**Hand-over after the visit: carton palletizing, end of packing line**

The customer packs cartons and stacks them by hand. Backs suffer and the night shift can't be staffed. He wants a compact cell with a collaborative robot that stacks onto two pallets in turn, so that a full one can be changed while the other fills. We expect to sell 300 cells a year.

**The work**
- Cartons up to 16 kg; the arm is to be a 20 kg class, gripper included. The main size is 360 x 240 x 234 mm. The shortest measures 200 mm in the direction of travel.
- Eight cartons a minute, two shifts a day, each placed within 5 mm.
- Stacks up to 1.3 m above the floor, pallet included.

**What it must fit**
- His plastic pallets: 1,000 x 1,000 mm, 128 mm high, standing on the floor and fetched by hand truck from the outer sides.
- His line hands over cartons 650 mm above the floor.
- Floor space 4.0 x 2.3 m. Every unit must pass a 1.4 m wide doorway; joining up on site is fine.
- At most 600 kg with two empty pallets, because of the floor.
- One 230 V single-phase socket, 2.5 kW; air at 6 bar.
- Tool flange to ISO 9409-1-80-6-M8, for his own tools later.

**Surroundings**
Indoors, dry, with cardboard dust. People walk past. He wants no fence if the risk assessment to ISO 10218-2 allows it. Fingers must stay out of any drive.

**Money**
The selling price should be about €60,000, so making cost must stay near €32,000. Tooling has to pay back within two years.

**Our means**
We are a mid-sized machine builder with machining, sheet metal, welding, painting, woodwork and assembly. Our usual suppliers cover forgings, mouldings, extrusions, electronics, every kind of casting, stampings, gears and printed parts.

**Design reasoning**

All sizes are in mm. x runs across the cell, y to the rear, z up.

**What the far corner and the doorway ask**

1. **Working points.** The cell stands between the pallets, whose outer edges lie 1,372 from its middle. The farthest carton centre is then 1,320 from the arm's upright axis. The wrist runs 175 beside that axis, so it must reach √(1,320² − 175²) = 1,308 outward. Wrist to cup lips is 247. The wrist therefore works at 609 above the floor for the bottom layer and 1,545 for the top one.

2. **Fixed column, long arm.** The shoulder stands at 1,325. The far bottom carton then needs √(1,308² + 716²) = 1,491 of reach. Links of 935 and 825 give 1,760.
   - A 1.3 m arm on a lifting column loses: the outward distance alone is 1,308.
   - The long arm bolted to the deck loses too. Its shoulder would stand at 405, and the top layer would need √(1,308² + 1,140²) = 1,735, with no room to lift a carton over its neighbours.

3. **Outriggers that come off.** The welded base is 1,210 wide and passes the door. Four 50 x 50 tubes bolt into its cross tubes on site. With the cross tubes they form bays 1,036 wide at the narrowest, which guide the 1,000 pallets to within 36. A solid 1,210 x 1,156 x 40 base plate would weigh 439 kg and leave 161 kg for all else, so the base is of tube with a 15 mm deck.

4. **A column that doesn't nod.** The arm stands on a 200 x 200 x 8 tube, 880 long. With 626 N m on it, its top tilts 626,000 x 880 / (210,000 x 37.8 million) = 0.00007 rad, or 0.12 at full reach. A 100 x 100 x 5 tube would give 1.6, a third of the placing allowance. The sheet cabinet round the column isn't counted on. The give of the deck, the arm's tubes and its gears comes on top and has still to be worked out.

**Six joints from two cartridges**

5. **Build the arm.** A complete bought arm of this class would take most of the €32,000, by my estimate. Six joints in two sizes give 900 cartridges of each size a year. Each has a frameless motor, strain-wave gear, two-row crossed-roller bearing, brake and encoders round a hollow tube. It is run in on the bench, then screwed into its casting.

6. **Torque.** The 20 kg load at full reach puts 20 x 9.81 x 1.76 = 345 N m on the shoulder. The arm's own weight brings that to an estimated 626.

| Joint | Needed, N m | Motor x ratio | Rated / peak, N m | Speed |
|---|---|---|---|---|
| Base | inertia only | 5 x 160 | 640 / 840 | 120°/s |
| Shoulder | 626, estimate | 5 x 160 | 640 / 840 | 120°/s |
| Elbow | 278, estimate | 3.2 x 120 | 280 / 450 | 120°/s |
| Forearm roll | 20 x 9.81 x 0.281 = 55 | 0.63 x 120 | 60 / 113 | 180°/s |
| Wrist pitch | 20 x 9.81 x 0.247 = 48 | 0.63 x 120 | 60 / 113 | 180°/s |
| Tool roll | about 4, to turn a carton | 0.63 x 120 | 60 / 113 | 180°/s |

   The roll and pitch rows take 20 kg at the cup lips, with the tool held level. A 234 high carton centres 117 farther out and would ask 16 x 9.81 x 0.364 = 57 N m of the wrist, plus the gripper's share. Full cartons are therefore carried with the tool pointing down. Ratings use at most 80% of motor torque times ratio. At the base, 20 kg at 1.32 m is 35 kg m². Reaching 120°/s in 0.3 s takes 244 N m of the 840, and the rest moves the arm itself. The brakes hold 800, 420 and 96 N m, each above its joint's load and below its gear's peak.

7. **Cast housings, plain tubes.** Barrel and neck form one closed hollow, which needs a sand core. Seven die-casting dies at a guessed €40,000 each would also add €467 a cell over 600 cells. So the foot and the six housings are sand cast in A356, with walls of mostly 5 to 6 mm, and machined only where something mates. At the shoulder's peak the neck sees 840,000 / 45,000 = 19 MPa, against a yield of 85. Fatigue at the screw holes over two shifts a day isn't in that sum and must be calculated before release. Between the castings run 6061-T6 tubes, 114.3 and 90 across with 5 mm walls.

8. **Wires inside, air outside.** The power and signal wires run through the joints from board to board. The small joints' bore is 8, so the 8 mm air hose can't join them. It runs outside, in conduit up to the wrist and in spiral wrap beyond, with bows at elbow and wrist and a spare bow in the cabinet. This limits the base to one turn in all.

**Holding cardboard**

9. **Thirty-six cups in two banks.** With a gripper of bellows cups, the carton's sides stay free and the next one can stand 3 mm away. The cups are 42 across, on a 44 x 50 grid. A 360 x 240 carton covers 24 of them: 24 x 1,385 mm² x 0.06 N/mm² = 1,990 N in theory, against 157 N of weight. Porous board will cost much of that, so the grip isn't shown until the vacuum left on his cartons is measured, and how long they hang on when the air fails. Check valves close the uncovered cups.
   - With whole plates the gripper would weigh an estimated 4.6 kg, and a full carton would exceed the arm's 20 kg by 0.6. So the cup plates are milled down to 2 between the rows of cups, the frame and the bracket have windows, and the cross bar is only as long as the bracket is wide. The pockets and windows take out 0.65 kg and leave 3.9.
   - It stays stiff enough. Under full vacuum a cup plate bows by about 0.4, with only its thick ribs counted. With a full carton on one bank, the frame's outer screws, 86 beyond those that hold it to the bracket, sag 79 x 86³ / (3 x 69,000 x 771) = 0.31, of the 5 allowed for placing.

**Rollers for a 200 mm carton**

10. **Pitch 55.** A 200 carton then lies on at least three rollers until it nears the end stop. At a pitch of 80 it would at times lie on two. At the end stop only two are left under it, with its middle 1 from the last one's line, and it could tip. So a steel rest carries its front there, 1 below the rollers' tops and 3 from the last roller, too close for a finger. One 06B chain runs beneath fourteen-tooth sprockets of 42.8 pitch diameter. With a 12.7 chain they would be 57.1 and overlap.

11. **Drive.** Three jammed 16 kg cartons ask about 48 x 9.81 x 0.4 x 0.0225 = 4.2 N m, and the gearmotor gives 20. The rollers move at 0.22 m/s. Scalloped sheets close the gaps beside the sprockets.

**Making, at 300 cells a year**

- Frames, column, legs: S235 tube and plate, sawn or laser cut, welded, coated. Rails and cabinet: laser cut and bent.
- Cartridge pieces and flanges: turned, with bearing seats cut in one chucking where they must align.
- Caps and elbow cover: ABS, injection moulded with 1.5° draft on the caps. One cap fits both the shoulder and the forearm housing, which saves a mould.
- Gripper: laser-cut aluminium plates, the cup plates milled as well, with milled acetal chambers.
- Bought: motors, gears, bearings, brakes, encoders, cups, ejector, gearmotors, controls, feet.

**Assembly and service**

1. Weld the base; fit deck, feet and outriggers.
2. Bolt on the column, fit the controls, close the cabinet halves round them.
3. Fit the 48 V supply and wire the cabinet.
4. Build the cartridges, screw them into their castings, join the arm from the foot outward.
5. Leak test the gripper on the bench; four side screws, a plug and the hose join it to the arm.
6. Build the conveyor, set it before the cabinet, connect it.
7. Close caps and panels; teach the pick point and pallet corners.

For service, five of the six drive boards unplug under caps. The sixth comes out with the forearm roll's cartridge: the wrist is only screwed into the forearm tube, so a long key can reach that joint's screws.

**Check against the brief**

The model that follows still lacks the laser scanners, the safety monitor, the carton pusher, the filter mats and the pallets' stops and guides called for below, and its release waits for all of them.

- Two pallets in turn: met, two separate bays, each with a sensor.
- Stack of 1.3 m: met, 128 + 5 x 234 = 1,298. The far bottom carton needs 1,491 of 1,760; the near one in the fourth layer bends the elbow 148° of 160°.
- 16 kg carton, 20 kg class: not shown yet, and to be tested. With the gripper's 3.9 kg a full carton makes 19.9, so the first gripper must be weighed. The shoulder and the elbow have almost no margin at full reach, 626 of 640 N m and 278 of 280, so both sums must be redone with the links' weighed masses. The wrist takes a full carton only with the tool pointing down.
- Fenceless, ISO 10218-2: missed until the scanners and the monitor are worked out; eight a minute is to be tested with them. At 120°/s the outstretched wrist moves at 3.7 m/s, and the risk assessment may demand less. Safety laser scanners must watch every open side, and a safety-rated monitor must hold the arm's speed and its pressing force to harmless values while anyone is near. The scanners' number, places and fields have still to be worked out from the measured stopping distance, and slowing at each pallet change will cost cartons a minute.
- Two shifts: to be tested. At the pallet's corner the shoulder carries at most 20 x 9.81 x 1.308 + 281 = 538 N m, against the gear's mean limit of 580.
- Placing within 5 mm: missed between cartons, since nothing brings them against the side guide: it stands 526 from the left rail, which leaves a 360 carton 166 of play. The conveyor needs a pusher opposite the guide; then this is to be tested. Missed also against the pallet's edge, since a pallet has 36 of play in its bay and no stop at its taught place. Each bay needs a stop at the pallet's inner edge and a sprung guide that presses it against one side. The pallet's deck is only 35 thick and rises with the hand truck, so both have still to be worked out to hold over the truck's whole lift, to catch no leg as the pallet is drawn out and never to lie under one that is set down. How closely a pallet then repeats must be measured.
- Shortest carton 200: met. At the end stop the rest takes its front, which can sink by 1 at most. The capacitive arrival sensor must see a carton 6 ahead but not the rest's steel, 10 ahead and 13 below its middle; that setting is to be tested.
- Pallets and 650 hand-over: met, with bays of 1,036 and the rollers' tops at 650.
- Floor space: met, 3,620 x 2,011 of 4,000 x 2,300.
- Doorway of 1,400: met, base 1,210, conveyor about 980.
- Mass: met, roughly 500 kg of 600 with pallets and empty cartons.
- 230 V, 2.5 kW: met on average, with 48 x 20 = 960 W for the arm and 250 W for the conveyor; the arm's 40 A peaks are to be tested.
- Air at 6 bar: met, the filter regulator is made for it.
- Tool flange: met, six M8 on 80, pilot 50.
- Dust: missed until the vents of the cabinet, the supply's hood and the inverter have filter mats, then to be tested; foam gaskets lie under the caps.
- Fingers out of drives: guarded, to be tested with a probe.
- Cost: not costed. The shared cartridges, sand castings and shared cap serve it; the scanners and the safety monitor will add to it. All pieces must be priced against the €32,000. Whether patterns and moulds pay back within two years is open too, until they are quoted.

Trade-offs, and what they leave open:
- A wired 550 W gearmotor sits behind the cabinet for a later lift option and drives nothing now. It is the first thing to drop if cost runs over.
- The shoulder's software limit is 100°, since at some base angles the upper arm meets the cabinet or that gearmotor from 124° on. So that nobody is crushed there, the safety monitor must enforce a limit too, below 124° by the arm's stopping angle, which is to be measured, and by enough more to leave a gap that pinches no one. The near bottom carton needs 92°, so the shoulder must near that limit slowly enough to stop within what is left.
- The forearm casting may show small voids; section the first ones. If a loaded wall has any, the mould's feeders must change.
- The air conduit's tightest bends need a trial over the full joint ranges.

design.py (build123d, millimetres) builds the pieces and their assembly, and ends with product, the parts list, where each made piece names the folder of its shop programs. Its other words: bodies: what moves as one, the first standing still; joins: how the copies of a body hold; joints: a tree, each at 0 in the pose drawn; couples: gears, screws, belts and cables; order: each copy with the way it comes from, and how far; show: about six seconds of the product at work; yearly: how many are made in a year; spec: the ratings, loads, sizes and flows of such a product; drives: what moves each axis; tools: tool points with their payload; harnesses: wires and cables with their ends, holds and runs, cut to length. Part 1 of 5:

FILE: design.py
"""Dual-pallet carton palletizing cell: a six-axis 20 kg cobot on a cabinet, with a vacuum gripper and a roller infeed."""

import functools
import math
from collections import defaultdict
from dataclasses import dataclass, replace

from build123d import *


# ---------------------------------------------------------------- arm: axes and links
TOP_Z = 1070  # mounting face of the arm
ARM_Y = -83
FOOT_H = 170
SHOULDER_Z = 255  # mounting face to J2
UPPER_SIDE = 150  # J1 to the middle of the upper arm
UPPER_ARM = 935  # J2 to J3
FORE_SIDE = 40  # J1 to the middle of the forearm
ELBOW_OFFSET = 30  # J3 to J4, across the forearm
FOREARM = 825  # J3 to J5
WRIST_SIDE = 135  # J4 to J6
J1, J2, J3 = 2, 28.9, 114.6
J5 = 180 - J2 - J3  # the tool points down
SEAM = 1  # gap between two links
CAST_WALL = 5
CAST_STOCK = 2.5
UPPER_D, FORE_D, TUBE_WALL = 114.3, 90, 5
UPPER_SEAT, FORE_SEAT = 105.5, 81.2  # bored in the tubes' ends
SPIGOT_L, SPIGOT_WALL, TUBE_PLAY = 30, 8, 0.1
ROOT_L, ROOT_COLLAR, ROOT_WEB = 45, 2, 9  # the forearm's spigot on J4
RADIAL_AT, SOCKET_AT = 11, 8  # radial screws, from the end of a tube and of a socket
TRIM_W, TRIM_T = 18, 0.8
BAND_W = 14
CAP_WALL, CAP_FLOOR = 2.5, 3
FOAM_T, FOAM_SET, PIP_D = 2, 1.4, 5.4  # the caps' gaskets as cut, and squeezed until the pips round the screws bear
FOOT_D, FOOT_PCD, FOOT_FLANGE, FOOT_WEB, FOOT_THROAT = 200, 176, 14, 12, 43  # screws, pockets and inside
SOCKET_Z, SOCKET_R = 48, 88  # connector pad on the foot
HATCH_X, HATCH_W, HATCH_Z, HATCH_H = 78, 70, (6, 116), 8
WINDOW, WINDOW_Z = (44, 64), 71  # the opening under it
ELBOW_WEB = 12
TOOL_D, TOOL_PCD, TOOL_PILOT, TOOL_T = 100, 80, 50, 20  # ISO 9409-1-80-6-M8
TOOL_PORT_ANGLE, TOOL_PORT_Z, TOOL_BOARD_POST = 180, -9, 25  # the M8 socket in the flange's rim, and the spacers of the board that serves it
KNOB_HOLE, KNOB_H, KNOB_STUD, LIGHT_H = 22.5, 68, 36, 24
CONDUIT_D, HOLDER_H = 19, 26
HOLDER_BOSS = (223, 52, 103)  # on the forearm housing
TIE_POST = (6, 16)  # in the end of each spigot


@dataclass(frozen=True)
class Drive:
    """A joint's cartridge. z runs from the front of the output bearing toward the cap"""

    size: str
    case: float  # outside of gear and bearing
    pcd: float  # the screws into the casting
    m: int
    count: int
    head: float  # their heads bear here
    ring: float  # output ring, and the pitch circle of its two rows of rollers
    roller: float  # half the width of a row
    floor: float  # of the output ring, in which the gear's cup stands
    out_pcd: float
    out_m: int
    out_count: int
    dowel: float
    bearing_end: float
    gear_end: float
    pilot: float  # centres the motor in the gear
    hub: float  # of the motor housing, inside the wave generator: length and diameter
    hub_d: float
    flange_t: float
    sleeve: float  # outside of the motor housing
    stator: float
    stator_l: float
    air_gap: float  # bore of the stator
    ball: tuple  # rotor bearings: bore, outside, width
    nest: float  # the rear one lies so far inside the winding
    clip: tuple  # snap ring before the front one: its groove's diameter, thickness, radial width
    seal: float
    nose: float  # both ends of the rotor shaft
    flats: float
    shaft_bore: float
    tube: float  # wire tube
    tube_bore: float
    tail: tuple  # bearing between the wire tube and the rotor shaft
    brake: float
    brake_l: float
    post_m: float  # spacers, brake and board screws
    lead_hole: float
    board: float
    flange_d: float  # output flange
    flange_h: float
    radial: int

    proud = 3  # the output ring stands out of its bearing
    seat = property(lambda s: s.gear_end + s.flange_t)  # bears on the casting's shoulder
    shoulder_end = property(lambda s: s.seat + 2.5 * s.m + 2)
    front_ball = property(lambda s: s.gear_end - s.hub + 6.5)
    groove_z = property(lambda s: (s.front_ball - s.clip[1] - CLIP_PLAY, s.front_ball))
    stator_z = property(lambda s: s.front_ball + s.ball[2] + 2)
    sleeve_end = property(lambda s: s.stator_z + s.stator_l + 3)
    rear_ball = property(lambda s: s.sleeve_end - 1 - s.nest)
    brake_z = property(lambda s: s.rear_ball + s.ball[2] + PRELOAD_H + 2)
    brake_end = property(lambda s: s.brake_z + s.brake_l)
    shaft_end = property(lambda s: s.brake_end + 4.5)
    tail_z = property(lambda s: s.shaft_end - 9)
    head_z = property(lambda s: s.brake_end + 6)
    scale_z = property(lambda s: s.head_z + PCB_T + READ_GAP)  # face of the output encoder's ring
    board_z = property(lambda s: s.head_z + PCB_T + SHORT_POST)
    bridge_z = property(lambda s: s.board_z + PCB_T + SHORT_POST)
    long_post = property(lambda s: (s.post_m, s.head_z - s.brake_z, s.brake_z - s.sleeve_end + 5.5))  # thread, length, stud
    wave_z = property(lambda s: (s.gear_end - s.hub - 11, s.gear_end - s.hub - 1))  # hub of the wave generator
    post_pcd = property(lambda s: (s.sleeve + s.stator) / 2)
    brake_pcd = property(lambda s: s.brake - 8)
    lead_r = property(lambda s: (s.stator - s.lead_hole) / 2 - 1.5)
    magnet_seat = property(lambda s: s.ball[0] + 3)


PCB_T, SHORT_POST = 1.6, 7
PILOT_H, PRELOAD_H, PRELOAD_FREE = 1.5, 1.5, 1.9  # the wave spring behind the rear bearing, fitted and free
CLIP_PLAY, CLIP_GAP = 0.1, 3  # a snap ring in its groove, and between its ends
SCALE_T, READ_GAP, SET_SCREW = 4, 0.5, (2.5, 6)  # encoder rings
BRIDGE_T, BRIDGE_W, BRIDGE_EYE = 2, 4, 10  # holds the bus over the wire tube
BUNDLES = {"Main": 6.2, "Forearm": 4.5, "Wrist": 4, "Tool": 2.4}  # across the bus wires
MOTOR_LEAD, BRAKE_LEAD, ENCODER_LEAD, BUS_LEAD = 90, 210, 330, 345  # where the leads pass the board's edge
LARGE = Drive("Large", case=140, pcd=130, m=6, count=16, head=7, ring=113, roller=3.5, floor=7, out_pcd=76, out_m=8, out_count=12, dowel=6, bearing_end=40, gear_end=59, pilot=106, hub=8, hub_d=52, flange_t=7,
              sleeve=114, stator=102, stator_l=36, air_gap=64, ball=(35, 47, 7), nest=3, clip=(33.7, 1.5, 2.3), seal=42, nose=33, flats=31, shaft_bore=25, tube=22, tube_bore=16, tail=(20, 27, 4),
              brake=88, brake_l=12, post_m=3, lead_hole=9, board=116, flange_d=127.9, flange_h=18, radial=12)
SMALL = Drive("Small", case=82, pcd=74, m=4, count=8, head=4, ring=60, roller=3, floor=3, out_pcd=39, out_m=5, out_count=6, dowel=4, bearing_end=24, gear_end=34, pilot=56, hub=4.5, hub_d=33, flange_t=7,
              sleeve=63, stator=50, stator_l=20, air_gap=32, ball=(20, 32, 7), nest=0, clip=(19.2, 1.2, 1.75), seal=28, nose=19, flats=17.5, shaft_bore=13.5, tube=12, tube_bore=8, tail=(10, 15, 4),
              brake=48, brake_l=10, post_m=2.5, lead_hole=5, board=64, flange_d=79.9, flange_h=16, radial=6)
GEARS = {40: (LARGE, 102), 32: (LARGE, 82), 20: (SMALL, 51)}  # strain wave size: its cartridge and pitch diameter
STACKS = {40: 36, 32: 24, 20: 20}  # length of the motor that goes with it
PHASE_AMPS = {40: 30, 32: 15, 20: 4.4}  # at its rated torque
CONTACT_AMPS = 5  # without end, in one Micro-Fit contact of a full housing
# Each joint's cartridge, the bundle in it, and the bore of the grommet in its tube's mouth. At the base and the forearm the wires turn in it and are tied further on
PASSAGES = {"Base": (LARGE, "Main", 12), "Shoulder": (LARGE, "Main", BUNDLES["Main"]), "Elbow": (LARGE, "Forearm", BUNDLES["Forearm"]),
            "Forearm": (SMALL, "Forearm", 6.5), "Wrist": (SMALL, "Wrist", BUNDLES["Wrist"]), "Tool": (SMALL, "Tool", BUNDLES["Tool"])}


@dataclass(frozen=True)
class Housing:
    """A cast joint housing: a barrel along z from its seam, and a neck along x."""

    drive: Drive
    barrel: tuple  # (radius, z)
    neck: tuple  # (x, y, width, height)
    neck_z: float
    blend: float
    cap_pcd: float
    end: str  # the neck ends in a "socket" for an output flange, a "spigot" for a tube, or holds the "drive"
    end_d: float = 0
    radial: int = 0
    shift: float = 0  # the cartridge stands out of the seam by this

    length = property(lambda s: s.barrel[-1][1])
    reach = property(lambda s: s.neck[-1][0])
    mouth = property(lambda s: Plane((s.reach, s.neck[-1][1], s.neck_z), (0, 0, 1), (-1, 0, 0)))  # end of the neck, looking in


BASE = Housing(LARGE, ((75, 0), (75, 165), (70, 210)), ((0, 0, 140, 140), (95, 0, 140, 140)), SHOULDER_Z - FOOT_H, 5, 127, "socket", LARGE.flange_d + 0.1, LARGE.radial)
SHOULDER = Housing(LARGE, ((75, 0), (75, 148)), ((0, 0, 140, 98), (70, 0, 132, 102), (150, 0, 118, 111), (250, 0, UPPER_D, UPPER_D)),
                   UPPER_SIDE - BASE.reach - SEAM, 16, 137, "spigot", UPPER_SEAT - TUBE_PLAY, 12)
ELBOW = replace(SHOULDER, barrel=((75, 0), (75, 112)), neck=((0, 0, 140, 94), (70, 0, 132, 98), (150, 0, 118, 110), (232, 0, UPPER_D, UPPER_D)), shift=22)
FORE = Housing(SMALL, ((75, 0), (76.2, 55), (75, 122)), ((0, 1, 136, 102), (70, 9, 134, 102), (160, 24, 108, 96), (266, ELBOW_OFFSET, 92, 92)), BASE.reach - FORE_SIDE, 16, 137, "drive")
WRIST = Housing(SMALL, ((47, 0), (47, 112)), ((0, 0, 84, 84), (60, 0, 86, 86), (124, 0, FORE_D, FORE_D)), 62, 10, 83, "spigot", FORE_SEAT - TUBE_PLAY, SMALL.radial)
TOOL = Housing(SMALL, ((55, 0), (55, 106)), ((0, 0, 90, 90), (WRIST_SIDE - WRIST.neck_z - SEAM, 0, 90, 90)), 56, 3, 97, "socket", SMALL.flange_d + 0.1, SMALL.radial)
UPPER_TUBE = UPPER_ARM - SHOULDER.reach - ELBOW.reach
FORE_TUBE = FOREARM - FORE.reach - SEAM - ROOT_COLLAR - WRIST.reach
ARM_TUBES = {"Upper tube": (UPPER_D, UPPER_TUBE, SHOULDER.radial, UPPER_SEAT, SPIGOT_L), "Forearm tube": (FORE_D, FORE_TUBE, WRIST.radial, FORE_SEAT, ROOT_L)}
CAPS = {"Base": (BASE, 24, 9), "Shoulder": (SHOULDER, 24, 9), "Elbow": (ELBOW, 38, 9), "Wrist": (WRIST, 23, 7), "Tool": (TOOL, 56, 18)}  # height, edge radius

# ---------------------------------------------------------------- gripper
PLATE_T = 5
ADAPTER, ADAPTER_SEAT = (94, 100, 16), 6  # it stays on the tool flange, between the bracket's legs
BRACKET_H, BRACKET_PLAY, BRACKET_SCREWS, SIDE_SCREW = 80, 0.2, (60, 44), (38, -10)
EDGE_BAR, EDGE_BAR_Y = (262, 12), 131
BAR_L, BAR_W = 104, 62  # as long as the bracket is wide
CUP_POCKET = (90, 28, 3)  # milled out of a cup plate between its rows of cups
BANK_W, BANK_L, BANK_H, BANK_WALL, BANK_TOP, BANK_X = 118, 270, 44, 4, 6, 63
BANK_SCREWS = [(x * (BANK_W / 2 - 6), y) for x in (-1, 1) for y in (-100, -50, 50, 100)]
BANK_PORT = (20, 70)
CUP_D, CUP_H, CUP_PITCH = 42, 30, (44, 50)
CUPS = [((i + 0.5) * CUP_PITCH[0] - BANK_X, (j - 2.5) * CUP_PITCH[1]) for i in range(3) for j in range(6)]  # the inner ones carry a small carton
GASKET_T, GASKET_SET = 1, 0.85  # as cut, and squeezed
G18, G14 = 9.73, 13.16  # G1/8 and G1/4, ISO 228
EJECTOR = (30, 190, 34)
EJECTOR_SCREWS = (-18, 18)

# ---------------------------------------------------------------- base and cabinet
BEAM_Y, BASE_Z = 548, 95  # middle of the cross tubes
CROSS_TUBE, CROSS_L = (60, 80, 4), 1210
MAIN_TUBE, MAIN_X = (100, 80, 5), 265
MAIN_L = 2 * BEAM_Y - CROSS_TUBE[0]
OUTRIGGER, OUTRIGGER_X = (50, 50, 4), (400, 1807)
SIDE_SCREWS_X, TOP_SCREW_X, INNER_FOOT_X, OUTER_FOOT_X = (440, 490), 580, 565, 1765
DECK = (700, 1030, 15)
DECK_Z = BASE_Z + CROSS_TUBE[1] / 2 + DECK[2]
DECK_SCREWS_Y = (-450, -30, 470)
COLUMN, COLUMN_FLANGE, COLUMN_BOLTS, PLATE_20 = (200, 200, 8), 305, 250, 20
COLUMN_L = TOP_Z - DECK_Z - 2 * PLATE_20
CABINET_W, CABINET_D, CABINET_Y, CABINET_R, SHELL_T = 430, 480, -130, 20, 2
SHELL_H = TOP_Z - PLATE_20 - DECK_Z
SHELL_GAPS = (2, 1)  # under and over the shells, for the welding and the coat
TOP_EDGE = 12
FAIRLEAD_AT, FAIRLEAD_D, AIR_AT, SUPPLY_AT = (20, -287), 54, (148, 68), (20, 70)
CONDUIT_BORE, CABLE_BORE, FAIRLEAD_RIM, FAIRLEAD_EDGE = (-8.5, 28), (17, 14), 3, 3  # the fairlead keeps the two apart: x and diameter
CLEAT, CLEAT_PLAY = (30, 10, 24), 2  # the play takes up the welding
FRONT_PANEL, SIDE_PANEL, PANEL_T, PANEL_TOP, PANEL_LAP = (376, 740), (426, 830), 1.5, 1025, 26
FRONT_SCREW_Z = 458  # below this pair the front panel goes on past the switch box's plugs
MOUNTING_PLATE, MOUNTING_Z, MOUNTING_SCREWS = (340, 660, 3), 660, (120, 620)
CONTROL_BOX, CONTROL_Z, CONTROL_SCREWS = (260, 180, 110), (470, 850), (290, 140)
# Sockets: plug, x, distance from the mounting plate, and top or bottom
SWITCH_SOCKETS = {"mains": ("M12 power", -100, 25, -1), "supply": ("M12 power", -50, 25, -1), "conveyor": ("M12 power", 0, 25, -1), "lift": ("M12 power", 100, 25, -1), "left bay": ("M8 3", -115, 80, -1),
                  "fan": ("M8 3", -80, 80, -1), "stop": ("M12 4", -40, 80, -1), "inverter": ("M12 4", 40, 80, -1), "controller": ("M12 8", 78, 70, -1), "right bay": ("M8 3", 115, 80, -1)}
CONTROLLER_SOCKETS = {"48 V": ("M23", -70, 55, -1), "link": ("M12 8", 90, 80, -1), "arm": ("M23", 32, 90, 1), "panel": ("M12 8", 110, 45, 1)}
POWER_D, SIGNAL_D, SUPPLY_D = 8, 4, 11  # cables
REGULATOR_Z, REGULATOR_SCREWS = 290, 70
FAN_AT, FAN_SCREWS = (-110, 930), 105
WALL_UNITS = {"Isolator": ((-155, 800), (46, 46), 50), "Operator panel": ((95, 955), (110, 60), 25)}  # in the rear wall: x and z, the body's size and its depth
SLACK_HOLDER = (140, -20)  # holds the conduit's end on the mounting plate
REAR_GLANDS = {"mains": (-150, 220), "supply": (-90, 760), "lift": (110, 690)}
GLAND_SIZES = {name: 20 if "power" in socket[0] else 12 for name, socket in SWITCH_SOCKETS.items()}
EARTH_Z, STUD_COLLAR = 600, 6
FRONT_GLANDS = {"left bay": (-115, 200), "stop": (-40, 250), "conveyor": (0, 250), "inverter": (40, 250), "right bay": (115, 200)}
SUPPLY, SUPPLY_XY, HOOD_T = (536, 220, 536), (20, 300), 1.5
HOOD_SCREWS, SUPPLY_SCREWS = (190, 480), (400, 250)
LIFT_AT, LIFT_SCREWS = (73, 336, 723), (70, 90)  # underside of the rear gearbox
SHELF_W, SHELF_T, SHELF_H = 120, 8, 150
SHELF_PLATE, SHELF_ARM_X = (160, 110, 15), 40  # they take the shelf's load to the column
BAY_SENSOR, BAY_HOLE, BAY_HOLE_D = (-330, 110), (328, -400), 12  # y and z of a sensor, x and y of its cable's hole

# ---------------------------------------------------------------- conveyor
WEB_X = (-282, 385)  # inner faces of the rails
CONVEYOR_Y = (-1405, -540)
RAIL_T = 3
LEFT_RAIL, LEFT_TOP = (25, 230), 705
RIGHT_RAIL, RIGHT_TOP = (40, 140), 665
LEG, LEG_Y, LEG_Z = (40, 40, 2), (-1372, -628), (75, RIGHT_TOP - RIGHT_RAIL[1])
BRACE, BRACE_Z = (30, 40, 2), 215
SIDE_BRACE, CROSS_BRACE = (LEG_Y[0] + LEG[1] / 2, LEG_Y[1] - LEG[1] / 2), (WEB_X[0] + LEG[0], WEB_X[1])
CROSS_MEMBER, MEMBER_Y = (WEB_X[0], WEB_X[1] + RIGHT_RAIL[0] - 5), -990
ROLLER_D, ROLLER_WALL, ROLLER_PITCH, ROLLER_TOP = 45, 1.5, 55, 650
ROLLER_Y = [-1376 + ROLLER_PITCH * k for k in range(14)]
ROLLER_Z = ROLLER_TOP - ROLLER_D / 2
ROLLER_SPAN, AXLE_PLAY = WEB_X[1] - WEB_X[0], 2  # an axle is screwed to the right rail, and slides in the left one on a shoulder screw
SPACER_PLAY = 0.2  # from each bearing to the sleeve that keeps the axle in its roller
AXLE_D, AXLE_L, SPACER_L, AXLE_PIN = 12, ROLLER_SPAN - AXLE_PLAY, 5, (10, 8)
END_GAP = SPACER_L + 0.8  # from a roller to each rail
ROLLER_BALL = (12, 28, 8)  # 6001
HUB_L, HEAD_L, HUB_SPIGOT = 55, 28, 15
ROLLER_L = ROLLER_SPAN - 2 * END_GAP - HUB_L - HEAD_L
ROLLER_SEAT, ROLLER_SEATS = 42.4, ((0, HUB_SPIGOT + 1), (ROLLER_L - HUB_SPIGOT - 1, ROLLER_L))
CHAIN_X, CHAIN_W, CHAIN_H, CHAIN_PITCH, TEETH = WEB_X[1] - 13, 13, 8.2, 9.525, 14  # 06B-1
SPROCKET_R = round(CHAIN_PITCH / 2 / math.sin(math.pi / TEETH), 1)
CHAIN_LINKS = 176
SHAFT_D, SHAFT_Y, SHAFT_Z, SHAFT_X = 15, ROLLER_Y[0] + (CHAIN_LINKS - TEETH) / 2 * CHAIN_PITCH, ROLLER_Z - 2 * SPROCKET_R, (-362, 408)
SHAFT_PINS = (SHAFT_X[0] + 8, CHAIN_X - 15)
IDLER_D, IDLER_W, IDLER_HEAD, IDLER_STUD, IDLER_THREAD = 35, 18, 19.6, 32.5, 17  # cam follower KR35
IDLER_SLEEVE, TAKE_UP = 14, (-3.5, 6.5)  # its slot in the rail tensions the chain
GUIDE_T, GUIDE_Y, GUIDE_L, GUIDE_SCREWS_Y, STRIP_H = 20, -1350, 710, (-1295, -1020, -690), 12
GEARMOTOR_PCD = 56
BEARING_SCREWS, BEARING_FLANGE = 53, 6.5  # KFL002
GUARD_X, GUARD_END, GUARD_H, GUARD_T, GUARD_SCREWS_Y = (355, 427), -633, 156, 1.5, (-1335, -660)
COMB_D, GUARD_FLAP = ROLLER_D + 3, (28, 49)  # they keep fingers from the sprockets
SIDE_GUIDE, SIDE_GUIDE_AT, SIDE_GUIDE_L = (30, 80, 2), (259, -642, 697), 247
GUIDE_Z, GUIDE_END_T, GUIDE_ROOT_T, GUIDE_BACKING = 678, 4, 15, (110, 40, 8)  # the side guide's mounting
SIDE_ARM, SIDE_ARM_AT, SIDE_ARM_L = (90, 70, 4), (-1158, 555), 238
BUTTON, BUTTON_X = (68, 66, 60), -398
INVERTER, INVERTER_X = (150, 220, 230), 310
SENSORS_X, SENSOR_Z, SENSOR_HOLE_X = (150, 10), 662, -175
SENSOR_T = 14  # with its screws it stays 4 behind the edge that stops the carton
LANE_SENSOR = (-595, 680)  # y and z; it looks across the rollers through the left rail
REST, REST_AT, REST_LEDGE, REST_SCREW = (490, 76, 4), (-10, -604, 645), (30, 70, 10), (150, 14)  # it carries a short carton's front at the end stop

# ---------------------------------------------------------------- pallets and cartons
PALLET, PALLET_H, PALLET_X, PALLET_Y, PALLET_RUN = 1000, 128, 872, 14, 1500
CARTON, CARTON_GAP = (360, 240, 234), 3
SHORT_CARTON, SLIM_CARTON, SQUARE_CARTON = (322, *CARTON[1:]), (117, 404, CARTON[2]), (CARTON[1], *CARTON[1:])
STACKED = {"Carton": CARTON, "Short carton": SHORT_CARTON, "Slim carton": SLIM_CARTON, "Square carton": SQUARE_CARTON}
LEFT_STACK, RIGHT_STACK = (-1328, -412), (402, -440)  # front left corners
INFEED_CARTON, INFEED_AT = (220, 265, 205), (-158, -942)
INFEED_RUN = CONVEYOR_Y[1] + RAIL_T - LEFT_RAIL[0] - 0.5 - INFEED_AT[1] - INFEED_CARTON[1] / 2
HELD_CARTON, CARD_T = (245, 280, 120), 4
TAPE_W, TAPE_DOWN, TAPE_SINK = 50, 60, 0.4

# ---------------------------------------------------------------- features
PITCH = {2.5: 0.45, 3: 0.5, 4: 0.7, 5: 0.8, 6: 1, 8: 1.25, 10: 1.5, 12: 1.75, 16: 2, 20: 1.5, 22: 1, G18: 0.907, G14: 1.337}
CLEAR = {2.5: 2.9, 3: 3.4, 4: 4.5, 5: 5.5, 6: 6.6, 8: 9, 10: 11, 12: 13.5, 16: 17}
X, Y, Z = Vector(1, 0, 0), Vector(0, 1, 0), Vector(0, 0, 1)
ON_BASE = (Align.CENTER, Align.CENTER, Align.MIN)


@dataclass(frozen=True)
class Bore:
    """A drilled hole. m: tapped so, `thread` deep. sink: countersunk to that diameter."""

    at: Vector
    along: Vector
    d: float
    depth: float
    m: float = 0
    thread: float = 0
    sink: float = 0
    reamed: bool = False
    flat: bool = False
    pitch: float = 0  # if it isn't the coarse one


def plain(points, along, d, depth, **more):
    return [Bore(Vector(p), along, d, depth, **more) for p in points]


def tapped(points, along, m, thread):
    return plain(points, along, round(m - PITCH[m] + 0.001, 1), thread + 3 * PITCH[m], m=m, thread=thread)


CLINCH_NUTS = {4: (5.4, 7.9, 2), 5: (6.4, 8.7, 2), 6: (8.7, 11, 4)}  # hole, body, height
RIVET_NUTS = {8: (11, 4, 15), 10: (13, 5, 19)}  # hole, grip, length as set


def clinched(points, along, m, t):
    """Holes from the screw's side of a sheet, for clinch nuts on the other."""
    return plain(points, along, CLINCH_NUTS[m][0], t + 1)


def riveted(points, along, m):
    hole, grip, _ = RIVET_NUTS[m]
    return plain(points, along, hole, grip + 1, sink=hole + 2)


def polar(r, angle, z=0):
    return Vector(r, 0, z).rotate(Axis.Z, angle)


def circle_of(pcd, count, z=0, start=0):
    return [polar(pcd / 2, start + 360 * k / count, z) for k in range(count)]


def corners(w, h, z=0, about=(0, 0)):
    return [Vector(about[0] + i * w / 2, about[1] + j * h / 2, z) for i in (-1, 1) for j in (-1, 1)]


def point(place, *p):
    return (place * Pos(*p)).position


def heading(place, v):
    return point(place, v) - place.position


def moved(place, holes):
    return [replace(h, at=point(place, h.at), along=heading(place, h.along)) for h in holes]


def frame(origin, x, z):
    return Plane(origin, x, z).location


def radial_holes(d, count, z, thread=0):
    """M5 holes round a tube: countersunk in the outer piece, tapped in the inner one."""
    spots = [(p, (Z * z - p).normalized()) for p in circle_of(d, count, z)]
    return [(tapped([p], way, 5, thread) if thread else plain([p], way, CLEAR[5], 8, sink=12))[0] for p, way in spots]


def drill(holes):
    """Cuts the holes in the part that is being built."""
    kinds = defaultdict(list)
    for h in holes:
        kinds[h.d, h.depth, h.m, h.thread, h.sink].append(Plane(h.at, z_dir=h.along))
    for (d, depth, m, thread, sink), planes in kinds.items():
        with Locations(*planes):
            Cylinder(d / 2, depth, align=ON_BASE, mode=Mode.SUBTRACT)
            if m:
                Cylinder(m / 2, thread, align=ON_BASE, mode=Mode.SUBTRACT)
            if sink:
                Cone(sink / 2, d / 2, (sink - d) / 2, align=ON_BASE, mode=Mode.SUBTRACT)


def turned(profile, mode=Mode.ADD, on=Plane.XY):
    """Revolves (radius, z) points about the z axis of a plane; a third number rounds that corner."""
    with BuildSketch(Plane(on.origin, -on.x_dir, on.y_dir)) as section:
        Polygon(*[p[:2] for p in profile], align=None)
        for r, z, radius in (p for p in profile if len(p) == 3):
            fillet(section.vertices().sort_by_distance((r, z))[0], radius)
    revolve(section.sketch, Axis(on.origin, on.z_dir), mode=mode)


def ring(bore, d, z0, z1, mode=Mode.ADD, on=Plane.XY):
    turned([(bore / 2, z0), (d / 2, z0), (d / 2, z1), (bore / 2, z1)], mode, on)


def slab(w, h, z0, z1, r=0, about=(0, 0), mode=Mode.ADD, on=Plane.XY):
    """Extrudes a rectangle with corners of radius r."""
    with BuildSketch(on.offset(z0)) as outline:
        with Locations(about):
            RectangleRounded(w, h, r) if r else Rectangle(w, h)
    extrude(outline.sketch, z1 - z0, mode=mode)


def make_turned(profile, holes=()):
    with BuildPart() as piece:
        turned(profile)
        drill(holes)
    return piece.part


def make_ring(bore, d, z0, z1, holes=()):
    with BuildPart() as piece:
        ring(bore, d, z0, z1)
        drill(holes)
    return piece.part


def make_plate(w, h, t, r=0, holes=()):
    with BuildPart() as piece:
        slab(w, h, 0, t, r)
        drill(holes)
    return piece.part


def make_box_tube(section, z0, z1, holes=()):
    w, h, wall = section
    with BuildPart() as tube:
        slab(w, h, z0, z1, 1.5 * wall)
        slab(w - 2 * wall, h - 2 * wall, z0, z1, wall / 2, mode=Mode.SUBTRACT)
        drill(holes)
    return tube.part


@dataclass(frozen=True)
class Fold:
    """Bent sheet: the corners of its middle line in x and y, its thickness, inside radius, and its ends in z."""

    line: list
    t: float
    r: float
    z0: float
    z1: float


def folded(fold):
    with BuildSketch(Plane.XY.offset(fold.z0)) as section:
        with BuildLine():
            FilletPolyline(*fold.line, radius=fold.r + fold.t / 2)
        trace(line_width=fold.t)
    extrude(section.sketch, fold.z1 - fold.z0, dir=Z)


def make_folded(fold, holes=()):
    with BuildPart() as piece:
        folded(fold)
        drill(holes)
    return piece.part


# ---------------------------------------------------------------- joint cartridges
def post_points(d, z):
    return circle_of(d.post_pcd, 3, z, 30)


def brake_points(d, z):
    return circle_of(d.brake_pcd, 3, z, 50)


def case_points(d, z):
    return circle_of(d.pcd, d.count, z, 180 / d.count)


def output_points(d, z):
    return circle_of(d.out_pcd, d.out_count, z, 180 / d.out_count)


def case_holes(d):
    return plain(case_points(d, 0), Z, CLEAR[d.m], d.seat)


def motor_housing_profile(d):
    rim, sleeve, stator, seat, seal, web = d.case / 2 - 0.1, d.sleeve / 2, d.stator / 2 + 0.02, d.ball[1] / 2, d.seal / 2, d.front_ball + d.ball[2]
    pilot, step, front = d.pilot / 2 - 0.005, d.gear_end - PILOT_H, d.gear_end - d.hub
    return [(seal + 0.5, front), (d.hub_d / 2, front), (d.hub_d / 2, step), (pilot - 0.3, step), (pilot, step + 0.3), (pilot, d.gear_end), (rim, d.gear_end),
            (rim, d.seat - 0.5), (rim - 0.5, d.seat), (sleeve, d.seat), (sleeve, d.sleeve_end - 0.5), (sleeve - 0.5, d.sleeve_end),
            (stator + 0.5, d.sleeve_end), (stator, d.sleeve_end - 0.5), (stator, d.stator_z), (stator - 2, d.stator_z), (stator - 2, web),
            (seat + 0.5, web), (seat, web - 0.5), (seat, d.front_ball), (seal, d.front_ball), (seal, front + 0.5)]


def motor_housing_holes(d):
    return plain(case_points(d, d.gear_end), Z, CLEAR[d.m], d.flange_t + 1) + tapped(post_points(d, d.sleeve_end), -Z, d.post_m, 7)


def rear_flange_profile(d):
    """The bearing slides in its seat, against the wave spring."""
    rim, pilot, seat, lip, front, floor = d.sleeve / 2, d.stator / 2, d.ball[1] / 2 + 0.005, d.seal / 2, d.sleeve_end - 2, d.rear_ball + d.ball[2] + PRELOAD_H
    hub = [(seat + 4, front - d.nest), (seat + 4, front)] if d.nest else []
    return [(seat + 0.5, front - d.nest), *hub, (pilot - 0.5, front), (pilot, front + 0.5), (pilot, d.sleeve_end), (rim, d.sleeve_end), (rim, d.brake_z), (lip, d.brake_z),
            (lip, floor), (seat, floor), (seat, front - d.nest + 0.5)]


def make_preload_spring(d):
    z = d.rear_ball + d.ball[2] - (PRELOAD_FREE - PRELOAD_H) / 2
    return make_ring(d.seal - 1, d.ball[1] - 0.4, z, z + PRELOAD_FREE)


def rear_flange_holes(d):
    return (plain(post_points(d, d.brake_z), -Z, CLEAR[d.post_m], 11) + tapped(brake_points(d, d.brake_z), -Z, d.post_m, 12.5)
            + plain([polar(d.lead_r, MOTOR_LEAD, d.brake_z)], -Z, d.lead_hole, 12.5))


def rotor_shaft_profile(d):
    bore, nose, seat, magnet, (start, stop), end = d.shaft_bore / 2, d.nose / 2, d.ball[0] / 2 + 0.005, d.magnet_seat / 2 - 0.02, d.wave_z, d.shaft_end
    front, rear, tail = d.front_ball + d.ball[2], d.rear_ball + d.ball[2], d.tail[1] / 2 + 0.005
    return [(bore, start), (nose - 0.4, start), (nose, start + 0.4), (nose, stop), (seat, stop + 1), (seat, front), (magnet, front),
            (magnet, d.stator_z), (magnet + 1, d.stator_z), (magnet + 1, d.stator_z + 3), (magnet, d.stator_z + 3), (magnet, d.rear_ball), (seat, d.rear_ball),
            (seat, rear + 1), (nose, rear + 2), (nose, end - 0.4), (nose - 0.4, end),
            (tail + 0.3, end), (tail, end - 0.3), (tail, d.tail_z - 1), (bore, d.tail_z - 1)]


def shaft_flats(d):
    """From and to in z: the flats that drive the wave generator, and the brake disc and encoder ring."""
    return [d.wave_z, (d.brake_z - 1, d.shaft_end)]


def make_rotor_shaft(d):
    with BuildPart() as shaft:
        turned(rotor_shaft_profile(d))
        ring(d.clip[0], d.seal, *d.groove_z, Mode.SUBTRACT)  # for a snap ring SW 35 or SW 20
        for z0, z1 in shaft_flats(d):
            slab(4, d.nose, z0, z1, about=(d.flats / 2 + 2, 0), mode=Mode.SUBTRACT)
    return shaft.part


def make_snap_ring(d):
    """It holds the rotor in the front bearing when the gear is driven backward and pushes its wave generator out."""
    groove, t, width = d.clip
    with BuildPart() as clip:
        ring(groove, groove + 2 * width, d.front_ball - t, d.front_ball)
        slab(groove, CLIP_GAP, *d.groove_z, about=(groove / 2, 0), mode=Mode.SUBTRACT)
    return clip.part


def flat_bore(d, z0, z1):
    with BuildSketch(Plane.XY.offset(z0)) as bore:
        Circle(d.nose / 2 + 0.02)
        with Locations((d.flats / 2 + 2.02, 0)):
            Rectangle(4, d.nose, mode=Mode.SUBTRACT)
    extrude(bore.sketch, z1 - z0, mode=Mode.SUBTRACT)


def wire_tube_profile(d):
    bore, tube, tail, end = d.tube_bore / 2, d.tube / 2 - 0.02, d.tail[0] / 2 - 0.005, d.scale_z + SCALE_T + 0.5
    return [(bore + 1, 0), (tube + 1.5, 0), (tube + 1.5, 1), (tube, 1), (tube, d.tail_z), (tail, d.tail_z), (tail, end - 0.3), (tail - 0.3, end), (bore + 0.3, end), (bore, end - 0.3), (bore, 1)]


def set_screw_hole(d, z, seat):
    """From an encoder ring's rim to what it sits on."""
    return tapped([(d.nose / 2 + 8, 0, z)], -X, SET_SCREW[0], d.nose / 2 + 8.5 - seat)


def motor_scale_screw(d):
    return d.shaft_end - SCALE_T / 2, d.flats / 2


def output_scale_screw(d):
    return d.scale_z + SCALE_T / 2, d.tail[0] / 2 - 0.005


def make_motor_scale(d):
    """Its lip stands on the end of the rotor shaft."""
    with BuildPart() as scale_ring:
        ring(d.tail[1] + 0.5, d.nose + 16, d.shaft_end - SCALE_T, d.head_z - READ_GAP)
        flat_bore(d, d.shaft_end - SCALE_T, d.shaft_end)
        drill(set_screw_hole(d, *motor_scale_screw(d)))
    return scale_ring.part


def make_output_scale(d):
    """Its hub stands on the tail bearing, against the wire tube's shoulder."""
    bore, rim, foot, top = d.tail[0] / 2, d.nose / 2 + 8, d.tail_z + d.tail[2], d.scale_z + SCALE_T
    return make_turned([(bore, foot), (bore + 0.7, foot), (bore + 1.5, foot + 1), (bore + 1.5, d.scale_z), (rim, d.scale_z), (rim, top), (bore, top)], set_screw_hole(d, *output_scale_screw(d)))


def output_holes(d, back, seat, depth):
    """In what is bolted to an output ring, from its back: screws whose heads bear at z = seat, and the dowel."""
    return (plain(output_points(d, -d.proud), -Z, CLEAR[d.out_m], depth - 1.5) + plain(output_points(d, back), Z, 1.5 * d.out_m + 2, seat - back, flat=True)
            + plain([(d.out_pcd / 2, 0, -d.proud)], -Z, d.dowel + 0.02, 6, reamed=True))


def flange_profile(d, outside, height, pilot=0):
    rim, seat, bore, back = outside / 2, d.ring / 2 + 0.02, d.tube / 2 + 3, -SEAM - height
    recess = [(bore, back + 6), (pilot / 2, back + 6), (pilot / 2, back + 0.5), (pilot / 2 + 0.5, back)] if pilot else [(bore, back + 3), (bore + 3, back)]
    return [*recess, (rim - 1, back), (rim, back + 1), (rim, -SEAM), (seat + 0.5, -SEAM), (seat, -SEAM - 0.5), (seat, -d.proud), (bore, -d.proud)]


HEAD_SEAT = -10  # output screws bear here


def output_flange_holes(d):
    return output_holes(d, -SEAM - d.flange_h, HEAD_SEAT, d.flange_h) + radial_holes(d.flange_d, d.radial, -SEAM - SOCKET_AT, 12)


def forearm_flange_profile():
    """The forearm's tube is bonded on its long spigot, against the collar."""
    rim, collar, web, tip = WRIST.end_d / 2, -SEAM - ROOT_COLLAR, -SEAM - ROOT_WEB, -SEAM - ROOT_COLLAR - ROOT_L
    front = flange_profile(SMALL, FORE_D, ROOT_WEB)
    return [*front[:2], (rim - SPIGOT_WALL, web), (rim - SPIGOT_WALL, web - 9), (rim - 3, web - 14), (rim - 3, tip), (rim - 1, tip), (rim, tip + 1), (rim, collar), (FORE_D / 2, collar), *front[4:]]


FOREARM_FLANGE_HOLES = (plain(output_points(SMALL, -SMALL.proud), -Z, CLEAR[SMALL.out_m], ROOT_WEB) + plain([(SMALL.out_pcd / 2, 0, -SMALL.proud)], -Z, SMALL.dowel + 0.02, ROOT_WEB, reamed=True)
                        + radial_holes(WRIST.end_d, SMALL.radial, -SEAM - ROOT_COLLAR - RADIAL_AT, SPIGOT_WALL + 2))
TOOL_FACE = -SEAM - TOOL_T
TOOL_PORT = Plane(polar(TOOL_D / 2 - 1, TOOL_PORT_ANGLE, TOOL_PORT_Z), -Z, polar(1, TOOL_PORT_ANGLE))
TOOL_SCREWS = circle_of(TOOL_PCD, 6, TOOL_FACE, 30)
TOOL_DOWEL = Vector(TOOL_PCD / 2, 0, TOOL_FACE)
TOOL_FLANGE_HOLES = output_holes(SMALL, TOOL_FACE + 6, HEAD_SEAT, TOOL_T - 6) + tapped(TOOL_SCREWS, Z, 8, 12) + plain([TOOL_DOWEL], Z, 8, 10, reamed=True)
TOOL_FLANGE_HOLES += moved(TOOL_PORT.location, plain([Z * 2], -Z, 13, 2, flat=True) + [Bore(Vector(), -Z, 7, 11, 8, 8, pitch=1)] + plain([Z * -11], -Z, 5, 30))


def raceways(d, r):
    """Two rows of rollers, set wide apart round the gear's cup."""
    return [p for z in (d.head + d.roller + 1, d.bearing_end - d.roller - 1) for p in ((r, z - d.roller), (r + d.roller, z), (r, z + d.roller))]


def make_bearing_outer(d):
    bore, step = d.ring / 2 + 0.04, d.pcd / 2 - d.m
    return make_turned([(bore, 0), (step, 0), (step, d.head), (d.case / 2, d.head), (d.case / 2, d.bearing_end), (bore, d.bearing_end), *raceways(d, bore)[::-1]], case_holes(d))


def bearing_inner_holes(d):
    return tapped(output_points(d, -d.proud), Z, d.out_m, d.proud + d.floor)


def make_bearing_inner(d):
    rim, bore, pot = d.ring / 2, d.tube / 2, d.ring / 2 - d.roller - 0.9
    with BuildPart() as inner:
        turned([(bore + 2, -d.proud), (rim - 0.5, -d.proud), (rim, 0.5 - d.proud), *raceways(d, rim), (rim, d.bearing_end - 0.5), (pot, d.bearing_end - 0.5), (pot, d.floor),
                (bore + 3, d.floor), (bore + 3, d.floor + 8), (bore, d.floor + 8), (bore, 1), (bore + 2, 1)])
        drill(bearing_inner_holes(d))
        with Locations((d.out_pcd / 2, 0, -d.proud - 5)):
            Cylinder(d.dowel / 2, 5, align=ON_BASE)
    return inner.part


def oring_d(d):
    return d.pcd - 2 * d.m - 2


def make_circular_spline(size):
    d, pitch = GEARS[size]
    with BuildPart() as spline:
        ring(pitch + 0.1, d.case, d.bearing_end, d.gear_end)
        ring(0, d.pilot, d.gear_end - PILOT_H - 0.5, d.gear_end, Mode.SUBTRACT)
        if d.ring > pitch + 20:
            ring(pitch + 16, oring_d(d), d.bearing_end, d.gear_end - 7, Mode.SUBTRACT)
        ring(oring_d(d) - 2.1, oring_d(d) + 2.1, d.gear_end - 1.2, d.gear_end, Mode.SUBTRACT)
        drill(case_holes(d))
    return spline.part


def make_flexspline(size):
    d, pitch = GEARS[size]
    with BuildPart() as cup:
        ring(d.tube + 6, pitch, d.floor, d.gear_end - PILOT_H - 0.5)
        ring(0, pitch - 2, d.floor + 1.5, d.gear_end, Mode.SUBTRACT)
    return cup.part


def make_wave_generator(size):
    d, pitch = GEARS[size]
    with BuildPart() as generator:
        (z0, z1), rim, dish, back = d.wave_z, pitch / 2 - 1.05, d.hub_d / 2 + 1, d.gear_end - PILOT_H - 1
        turned([(0, z0), (dish - 3, z0), (dish, back - pitch / 7), (rim, back - pitch / 7), (rim, back), (dish, back), (dish, z1), (0, z1)])
        ring(pitch * 0.8, pitch * 0.9, back - 2, back, Mode.SUBTRACT)
        flat_bore(d, z0, z1)
    return generator.part


def make_stator(size):
    d, end = GEARS[size][0], GEARS[size][0].stator_z + STACKS[size]
    with BuildPart() as stator:
        ring(d.air_gap, d.stator, d.stator_z, end - 3)
        with BuildSketch(Plane.XY.offset(end - 3)):
            with PolarLocations((d.stator + d.air_gap) / 4, 12):
                RectangleRounded((d.stator - d.air_gap) / 2 - 2, d.air_gap / 4, 2)
        extrude(amount=3)
    return stator.part


def make_rotor(size):
    d = GEARS[size][0]
    return make_ring(d.magnet_seat, d.air_gap - 1, d.stator_z + 3, d.stator_z + STACKS[size] - 3)


def lead_slot(d, angle, z0, z1):
    slab(40, d.lead_hole + 1, z0, z1, 2, (d.lead_r - d.lead_hole / 2 + 19.5, 0), Mode.SUBTRACT, Plane.XY.rotated((0, 0, angle)))


def make_brake(d):
    with BuildPart() as brake:
        ring(d.nose + 7, d.brake, d.brake_z, d.brake_end)
        ring(0, d.brake - 17, d.brake_z + 1.9, d.brake_z + 4.1, Mode.SUBTRACT)
        lead_slot(d, MOTOR_LEAD, d.brake_z, d.brake_end)
        drill(plain(brake_points(d, d.brake_end), -Z, CLEAR[d.post_m], d.brake_l) + plain(brake_points(d, d.brake_end), -Z, 2 * d.post_m, 4))
    return brake.part


def make_brake_disc(d):
    with BuildPart() as disc:
        ring(0, d.nose + 5, d.brake_z - 1, d.brake_end + 0.5)
        ring(0, d.brake - 18, d.brake_z + 2, d.brake_z + 4)
        flat_bore(d, d.brake_z - 1, d.brake_end + 0.5)
    return disc.part


def make_read_head(d):
    with BuildPart() as head:
        ring(d.tail[0] + 4, d.board, d.head_z, d.head_z + PCB_T)
        drill([Bore(at + Z * d.head_z, Z, 2 * r, PCB_T) for at, r in board_notches(d)[3:]])
        for angle in (MOTOR_LEAD, BRAKE_LEAD):
            lead_slot(d, angle, d.head_z, d.head_z + PCB_T)
        drill(plain(post_points(d, d.head_z), Z, CLEAR[d.post_m], PCB_T))
    return head.part


def make_post(m, length, stud):
    """A hexagon spacer, male and female."""
    with BuildPart() as post:
        with BuildSketch():
            RegularPolygon(m / 2 + 1.25, 6, major_radius=False, rotation=30)
        extrude(amount=length)
        ring(0, m, -stud, 0)
        ring(0, m, length - 5.5, length, Mode.SUBTRACT)
    return post.part


def board_notches(d):
    """Centre and radius of the notches for the leads."""
    notches = [(MOTOR_LEAD, min(d.lead_hole, 7)), (BRAKE_LEAD, 4), (ENCODER_LEAD, 4)] + [(BUS_LEAD, 6)] * (d is LARGE)
    return [(polar(d.board / 2, angle), r) for angle, r in notches]


def make_board(d):
    with BuildPart() as board:
        ring(d.tube_bore + 2, d.board, 0, PCB_T)
        drill([Bore(at, Z, 2 * r, PCB_T) for at, r in board_notches(d)] + plain(post_points(d, 0), Z, d.post_m + 0.2, PCB_T))
    return board.part


def make_bridge(d):
    """Three arms on the board's spacers, and an eye on the joint's axis."""
    with BuildPart() as bridge:
        with BuildSketch():
            Circle(BRIDGE_EYE / 2 + 3)
            with PolarLocations(d.post_pcd / 4, 3, 30):
                Rectangle(d.post_pcd / 2, BRIDGE_W)
            with Locations(*post_points(d, 0)):
                Circle(d.post_m + 1)
        extrude(amount=BRIDGE_T)
        drill(plain([(0, 0)], Z, BRIDGE_EYE, BRIDGE_T) + plain(post_points(d, 0), Z, CLEAR[d.post_m], BRIDGE_T))
    return bridge.part


def make_bridge_grommet(bundle):
    r, bore = BRIDGE_EYE / 2, bundle / 2
    return make_turned([(bore, -1.5), (r + 1, -1.5), (r + 1, 0), (r, 0), (r, BRIDGE_T), (r + 1, BRIDGE_T), (r + 1, BRIDGE_T + 1.5), (bore, BRIDGE_T + 1.5)])


def make_tube_grommet(name):
    """It keeps the wires off the edge of a wire tube, and dust out."""
    d, _, hole = PASSAGES[name]
    r, bore = d.tube_bore / 2, hole / 2
    return make_turned([(bore, -1.5), (r + 2, -1.5), (r + 2, 0), (r, 0), (r, 5), (r - 0.3, 6), (bore, 6)])


# ---------------------------------------------------------------- castings
def neck_loft(rows, z, mode=Mode.ADD):
    sections = []
    for x, y, width, height in rows:
        with BuildSketch(Plane((x, y, z), Y, X)) as section:
            Ellipse(width / 2, height / 2)
        sections.append(section.sketch)
    loft(sections, mode=mode)


def hatch_outline(inset=0.0):
    """The flat cover on the elbow; y runs along the barrel from the neck's middle."""
    w, z0, z1 = HATCH_W / 2 - inset, HATCH_Z[0] + inset - FORE.neck_z, HATCH_Z[1] - inset - FORE.neck_z
    with BuildSketch() as outline:
        Polygon((w - 2, z0), (w, 0), (w - 2, z1), (2 - w, z1), (-w, 0), (2 - w, z0), align=None)
        fillet(outline.vertices().filter_by(lambda v: abs(v.Y) > 1), max(10 - inset, 6))
    return outline.sketch

def hatch_window():
    with BuildSketch() as window:
        with Locations((0, WINDOW_Z - FORE.neck_z)):
            RectangleRounded(*WINDOW, 6)
    return window.sketch


HATCH = Plane((-HATCH_X, 0, FORE.neck_z), -Y, -X)
HATCH_SCREWS = corners(HATCH_W - 14, 76, 0, (0, sum(HATCH_Z) / 2 - FORE.neck_z))


@functools.cache
def skin(h):
    """The outside of a housing: barrel, neck, and the blend between them."""
    (r0, _), (r1, z1) = h.barrel[0], h.barrel[-1]
    below, above = ((b[0] - a[0]) / (b[1] - a[1]) * 40 for a, b in (h.barrel[:2], h.barrel[-2:]))
    with BuildPart() as outside:
        turned([(0, -40), (r0 - below, -40), *[(*p, 150) for p in h.barrel[1:-1]], (r1 + above, z1 + 40), (0, z1 + 40)])
        if h.end == "socket":
            ring(0, h.neck[0][2], 0, h.reach, on=h.mouth)
        else:
            neck_loft(h.neck, h.neck_z)
        fillet([e for e in outside.edges().filter_by(GeomType.BSPLINE) if e.bounding_box().max.X < r0 + 4], h.blend)
        for z in (-40, h.length):
            ring(0, 2 * (r0 + h.blend + 2), z, z + 40, Mode.SUBTRACT)
        if h is FORE:
            extrude(HATCH * hatch_outline(), -25)
            turned([(0, -20), (12, -20), (11, 0), (0, 0)], on=Plane(HOLDER_BOSS))
    return outside.part


def seat_core(d, shift, wall):
    """Cored profile round a cartridge: its bore, the shoulder that takes its screws, and out to the wall."""
    bore, throat, seat, end = d.case / 2 - CAST_STOCK, d.board / 2 + 1.2, d.seat - shift - CAST_STOCK, d.shoulder_end - shift
    return [(0, -10), (bore, -10), (bore, seat, 2), (throat, seat), (throat, end, 2), (wall, end + 3, 3)]


@functools.cache
def room(h):
    """What the sand core leaves hollow"""
    d, rim = h.drive, h.cap_pcd / 2 - 4.5
    wall, top = h.barrel[0][0] - CAST_WALL, h.barrel[-1][0] - CAST_WALL
    rear = [*[(r - CAST_WALL, z) for r, z in h.barrel[1:-1]], (top, h.length - 17, 3), (rim, h.length - 11, 3), (rim, h.length + 10), (0, h.length + 10)]
    rows = [(x, y, width - 2 * CAST_WALL, height - 2 * CAST_WALL) for x, y, width, height in h.neck]
    with BuildPart() as core:
        if h.end == "drive":
            neck_loft(rows, h.neck_z)
            ring(0, 200, -1, d.shoulder_end, Mode.SUBTRACT, h.mouth)
            turned([*seat_core(d, 0, 0)[:4], (d.board / 2 + 1.2, d.shoulder_end + 5), (0, d.shoulder_end + 5)], on=h.mouth)
            face, back, bore, hole = ELBOW.shift - CAST_STOCK, ELBOW.shift + ELBOW_WEB, LARGE.case / 2 + 1 - CAST_STOCK, LARGE.tube / 2 + 7
            ring(0, 2 * h.barrel[0][0], 0, back + 4, Mode.SUBTRACT)
            turned([(0, -10), (bore, -10), (bore, face, 3), (hole, face), (hole, back, 3), (wall, back, 3), *rear])
        else:
            if h.end == "socket":
                ring(0, h.end_d - 2 * CAST_STOCK, -10, h.reach - 20, on=h.mouth)
            else:
                bore = h.end_d - 2 * SPIGOT_WALL
                neck_loft([*rows[:-1], (h.reach - 30, *rows[-1][1:])], h.neck_z)
                turned([(0, -SPIGOT_L - 10), (bore / 2, -SPIGOT_L - 10), (bore / 2, 8), (rows[-1][2] / 2 - 0.5, 30), (0, 30)], on=h.mouth)
            ring(0, 2 * h.barrel[0][0] - 1, 0, d.shoulder_end - h.shift + 1.5, Mode.SUBTRACT)
            turned([*seat_core(d, h.shift, wall), *rear])
    return core.part


def drive_plane(h):
    """Where the cartridge lies in its housing."""
    return h.mouth if h.end == "drive" else Plane.XY.offset(-h.shift)


ELBOW_OUTPUT = frame((0, 0, ELBOW.shift - SEAM), X, -Z)  # the J3 cartridge, seen from the forearm housing


def cap_points(h, z=0):
    return circle_of(h.cap_pcd, 3, z, 60)


def tie_point(h):
    return Vector(h.end_d / 2 - SPIGOT_WALL / 2 - 0.5, 0, -SPIGOT_L)


def housing_holes(h):
    d = h.drive
    holes = moved(drive_plane(h).location, tapped(case_points(d, d.seat), Z, d.m, 2 * d.m + 1.5)) + tapped(cap_points(h, h.length), -Z, 3, 7.5)
    if h.end == "socket":
        return holes + moved(h.mouth.location, radial_holes(h.neck[-1][2], h.radial, SOCKET_AT))
    if h.end == "spigot":
        return holes + moved(h.mouth.location, radial_holes(h.end_d, h.radial, -RADIAL_AT, SPIGOT_WALL + 2) + tapped([tie_point(h)], Z, 3, 7))
    holes += tapped([HOLDER_BOSS], -Z, 5, 9.5)
    return holes + moved(ELBOW_OUTPUT, output_holes(LARGE, -SEAM - ELBOW_WEB, HEAD_SEAT, ELBOW_WEB)) + moved(HATCH.location, tapped(HATCH_SCREWS, -Z, 3, 7.5))


def make_housing(h):
    d = h.drive
    with BuildPart() as housing:
        add(skin(h))
        if h.end == "spigot":
            turned([(0, -SPIGOT_L), (h.end_d / 2 - 1, -SPIGOT_L), (h.end_d / 2, 1 - SPIGOT_L), (h.end_d / 2, 0), (0, 0)], on=h.mouth)
        add(room(h), mode=Mode.SUBTRACT)
        counterbore(d.case + 0.1, d.seat - h.shift, drive_plane(h).offset(h.shift))
        if h.end == "socket":
            counterbore(h.end_d, d.flange_h, h.mouth)
        if h.end == "drive":
            counterbore(LARGE.case + 2, ELBOW.shift, Plane.XY)
            counterbore(LARGE.ring + 0.1, d.proud - SEAM, Plane.XY.offset(ELBOW.shift))
            extrude(HATCH * hatch_window(), -20, mode=Mode.SUBTRACT)
        drill(housing_holes(h))
    return housing.part


def counterbore(d, depth, on):
    """A machined bore with a lead-in."""
    turned([(0, 0), (d / 2 + 0.5, 0), (d / 2, 0.5), (d / 2, depth), (0, depth)], Mode.SUBTRACT, on)


FOOT_TOP = FOOT_H - SEAM
FOOT_OUTSIDE = [(FOOT_D / 2, 0), (FOOT_D / 2 - 0.5, 18, 5), (79, 72, 60), (75, FOOT_TOP)]
FOOT_INSIDE = [(22, FOOT_TOP - FOOT_WEB, 3), (69, FOOT_TOP - FOOT_WEB, 5), (73, 70), (76, 0)]
FOOT_SCREWS = circle_of(FOOT_PCD, 6)
FOOT_DOWELS = circle_of(FOOT_PCD, 2, 0, 30)
SOCKET = Plane((0, -SOCKET_R, SOCKET_Z), X, -Y)
SOCKET_SCREWS = corners(30, 30)
FOOT_HOLES = (moved(Pos(0, 0, FOOT_H), output_holes(LARGE, -SEAM - FOOT_WEB, HEAD_SEAT, FOOT_WEB)) + plain(FOOT_DOWELS[:1], Z, 8.02, 12, reamed=True)
              + plain([p + Z * 105 for p in FOOT_SCREWS], -Z, 20, 105 - FOOT_FLANGE, flat=True) + plain(FOOT_SCREWS, Z, CLEAR[10], 68)
              + moved(SOCKET.location, plain([Z * 12], -Z, 50, 12, flat=True) + plain([(0, 0, 0)], -Z, 24, 20) + tapped(SOCKET_SCREWS, -Z, 3, 8)))


def socket_pad():
    with BuildSketch(Plane.XY.offset(10)) as low:
        with Locations((0, -75)):
            RectangleRounded(56, 36, 6)
    with BuildSketch(Plane.XY.offset(SOCKET_Z + 28)) as high:
        with Locations((0, -75)):
            RectangleRounded(53, 30, 6)
    loft([low.sketch, high.sketch])


def foot_slot():
    """For the second dowel, along the line of the two"""
    with BuildSketch() as slot:
        with Locations(FOOT_DOWELS[1]):
            SlotCenterToCenter(2, 8.02, rotation=30)
    return slot.sketch


def make_foot():
    with BuildPart() as foot:
        turned([(0, 0), *FOOT_OUTSIDE, (0, FOOT_TOP)])
        socket_pad()
        turned([(0, FOOT_TOP), (FOOT_THROAT / 2, FOOT_TOP), *FOOT_INSIDE, (0, 0)], Mode.SUBTRACT)
        counterbore(LARGE.ring + 0.1, LARGE.proud - SEAM, Plane((0, 0, FOOT_TOP), X, -Z))
        drill(FOOT_HOLES)
        extrude(foot_slot(), 12, mode=Mode.SUBTRACT)
    return foot.part


# ---------------------------------------------------------------- tubes, rings and caps
def tube_holes(d, length, count):
    return radial_holes(d, count, RADIAL_AT) + radial_holes(d, count, length - RADIAL_AT)


def make_arm_tube(d, length, count, seat, root):
    with BuildPart() as tube:
        ring(d - 2 * TUBE_WALL, d, 0, length)
        counterbore(seat, root + 1, Plane.XY)
        counterbore(seat, SPIGOT_L + 1, Plane((0, 0, length), X, -Z))
        drill(tube_holes(d, length, count))
    return tube.part


def trim_hole(d):
    return plain([(d / 2 + 0.1 + TRIM_T, 0, RADIAL_AT)], -X, CLEAR[5], 3)


def make_trim_ring(d):
    with BuildPart() as trim:
        ring(d + 0.2, d + 0.2 + 2 * TRIM_T, 0, TRIM_W)
        slab(10, 0.5, 0, TRIM_W, about=(-d / 2, 0), mode=Mode.SUBTRACT)
        drill(trim_hole(d))
    return trim.part


def band_profile(h, outside):
    """The rubber band over a socket's screws, moulded 2% under the size of its neck."""
    bore = math.floor(0.98 * h.neck[-1][2]) / 2
    return [(bore, 0), (outside / 2, 0), (outside / 2 - 0.3, BAND_W - 1), (outside / 2 - 1, BAND_W), (bore, BAND_W)]


DRAFT = math.tan(math.radians(1.5))


def screw_seats(points, height, widen):
    """Wells for the screws' heads, and under each a pip that stands on the casting."""
    with Locations(*[p - Z * FOAM_SET for p in points]):
        Cone(PIP_D / 2 - 0.1, PIP_D / 2, FOAM_SET, align=ON_BASE)
        Cylinder(CLEAR[3] / 2, height, align=ON_BASE, mode=Mode.SUBTRACT)
    with Locations(*[p + Z * CAP_FLOOR for p in points]):
        Cone(3, 3 + widen, height, align=ON_BASE, mode=Mode.SUBTRACT)


def cap_body(name, wall=0.0):
    """A cap's outside, or the room under it."""
    h, height, edge = CAPS[name]
    r, top = h.barrel[-1][0] - wall, height - wall
    with BuildPart() as body:
        turned([(0, 0), (r, 0), (r - DRAFT * top, top - 1, edge - wall), (r + wall - edge - 4, top - 1), (r + wall - edge - 6, top), (0, top)])
        if wall:
            with Locations(*cap_points(h)):
                Cone(5, 5 + DRAFT * height, height, align=ON_BASE, mode=Mode.SUBTRACT)
        else:
            screw_seats(cap_points(h), height, DRAFT * height / 2)
        if name == "Tool" and not wall:
            ring(0, KNOB_HOLE, height - CAP_WALL, height, Mode.SUBTRACT)
    return body.part


def make_cap(name):
    with BuildPart() as cap:
        add(cap_body(name))
        add(cap_body(name, CAP_WALL), mode=Mode.SUBTRACT)
    return cap.part


def make_cap_gasket(h):
    return make_ring(h.cap_pcd - 10, 2 * h.barrel[-1][0] - 0.5, 0, FOAM_T, plain(cap_points(h), Z, PIP_D + 0.2, FOAM_T))


def hatch_body(wall=0.0):
    with BuildPart() as body:
        loft([hatch_outline(wall), Pos(0, 0, HATCH_H - wall) * hatch_outline(wall + 1)])
        if wall:
            with Locations(*HATCH_SCREWS):
                Cone(5, 5.3, HATCH_H, align=ON_BASE, mode=Mode.SUBTRACT)
        else:
            fillet(body.edges().group_by(Axis.Z)[-1], 2)
            screw_seats(HATCH_SCREWS, HATCH_H, 0.2)
    return body.part


def make_elbow_cover():
    with BuildPart() as cover:
        add(hatch_body())
        add(hatch_body(CAP_WALL), mode=Mode.SUBTRACT)
    return cover.part


def make_cover_gasket():
    with BuildPart() as gasket:
        extrude(hatch_outline(0.3), FOAM_T)
        extrude(hatch_window(), FOAM_T, mode=Mode.SUBTRACT)
        drill(plain(HATCH_SCREWS, Z, PIP_D + 0.2, FOAM_T))
    return gasket.part
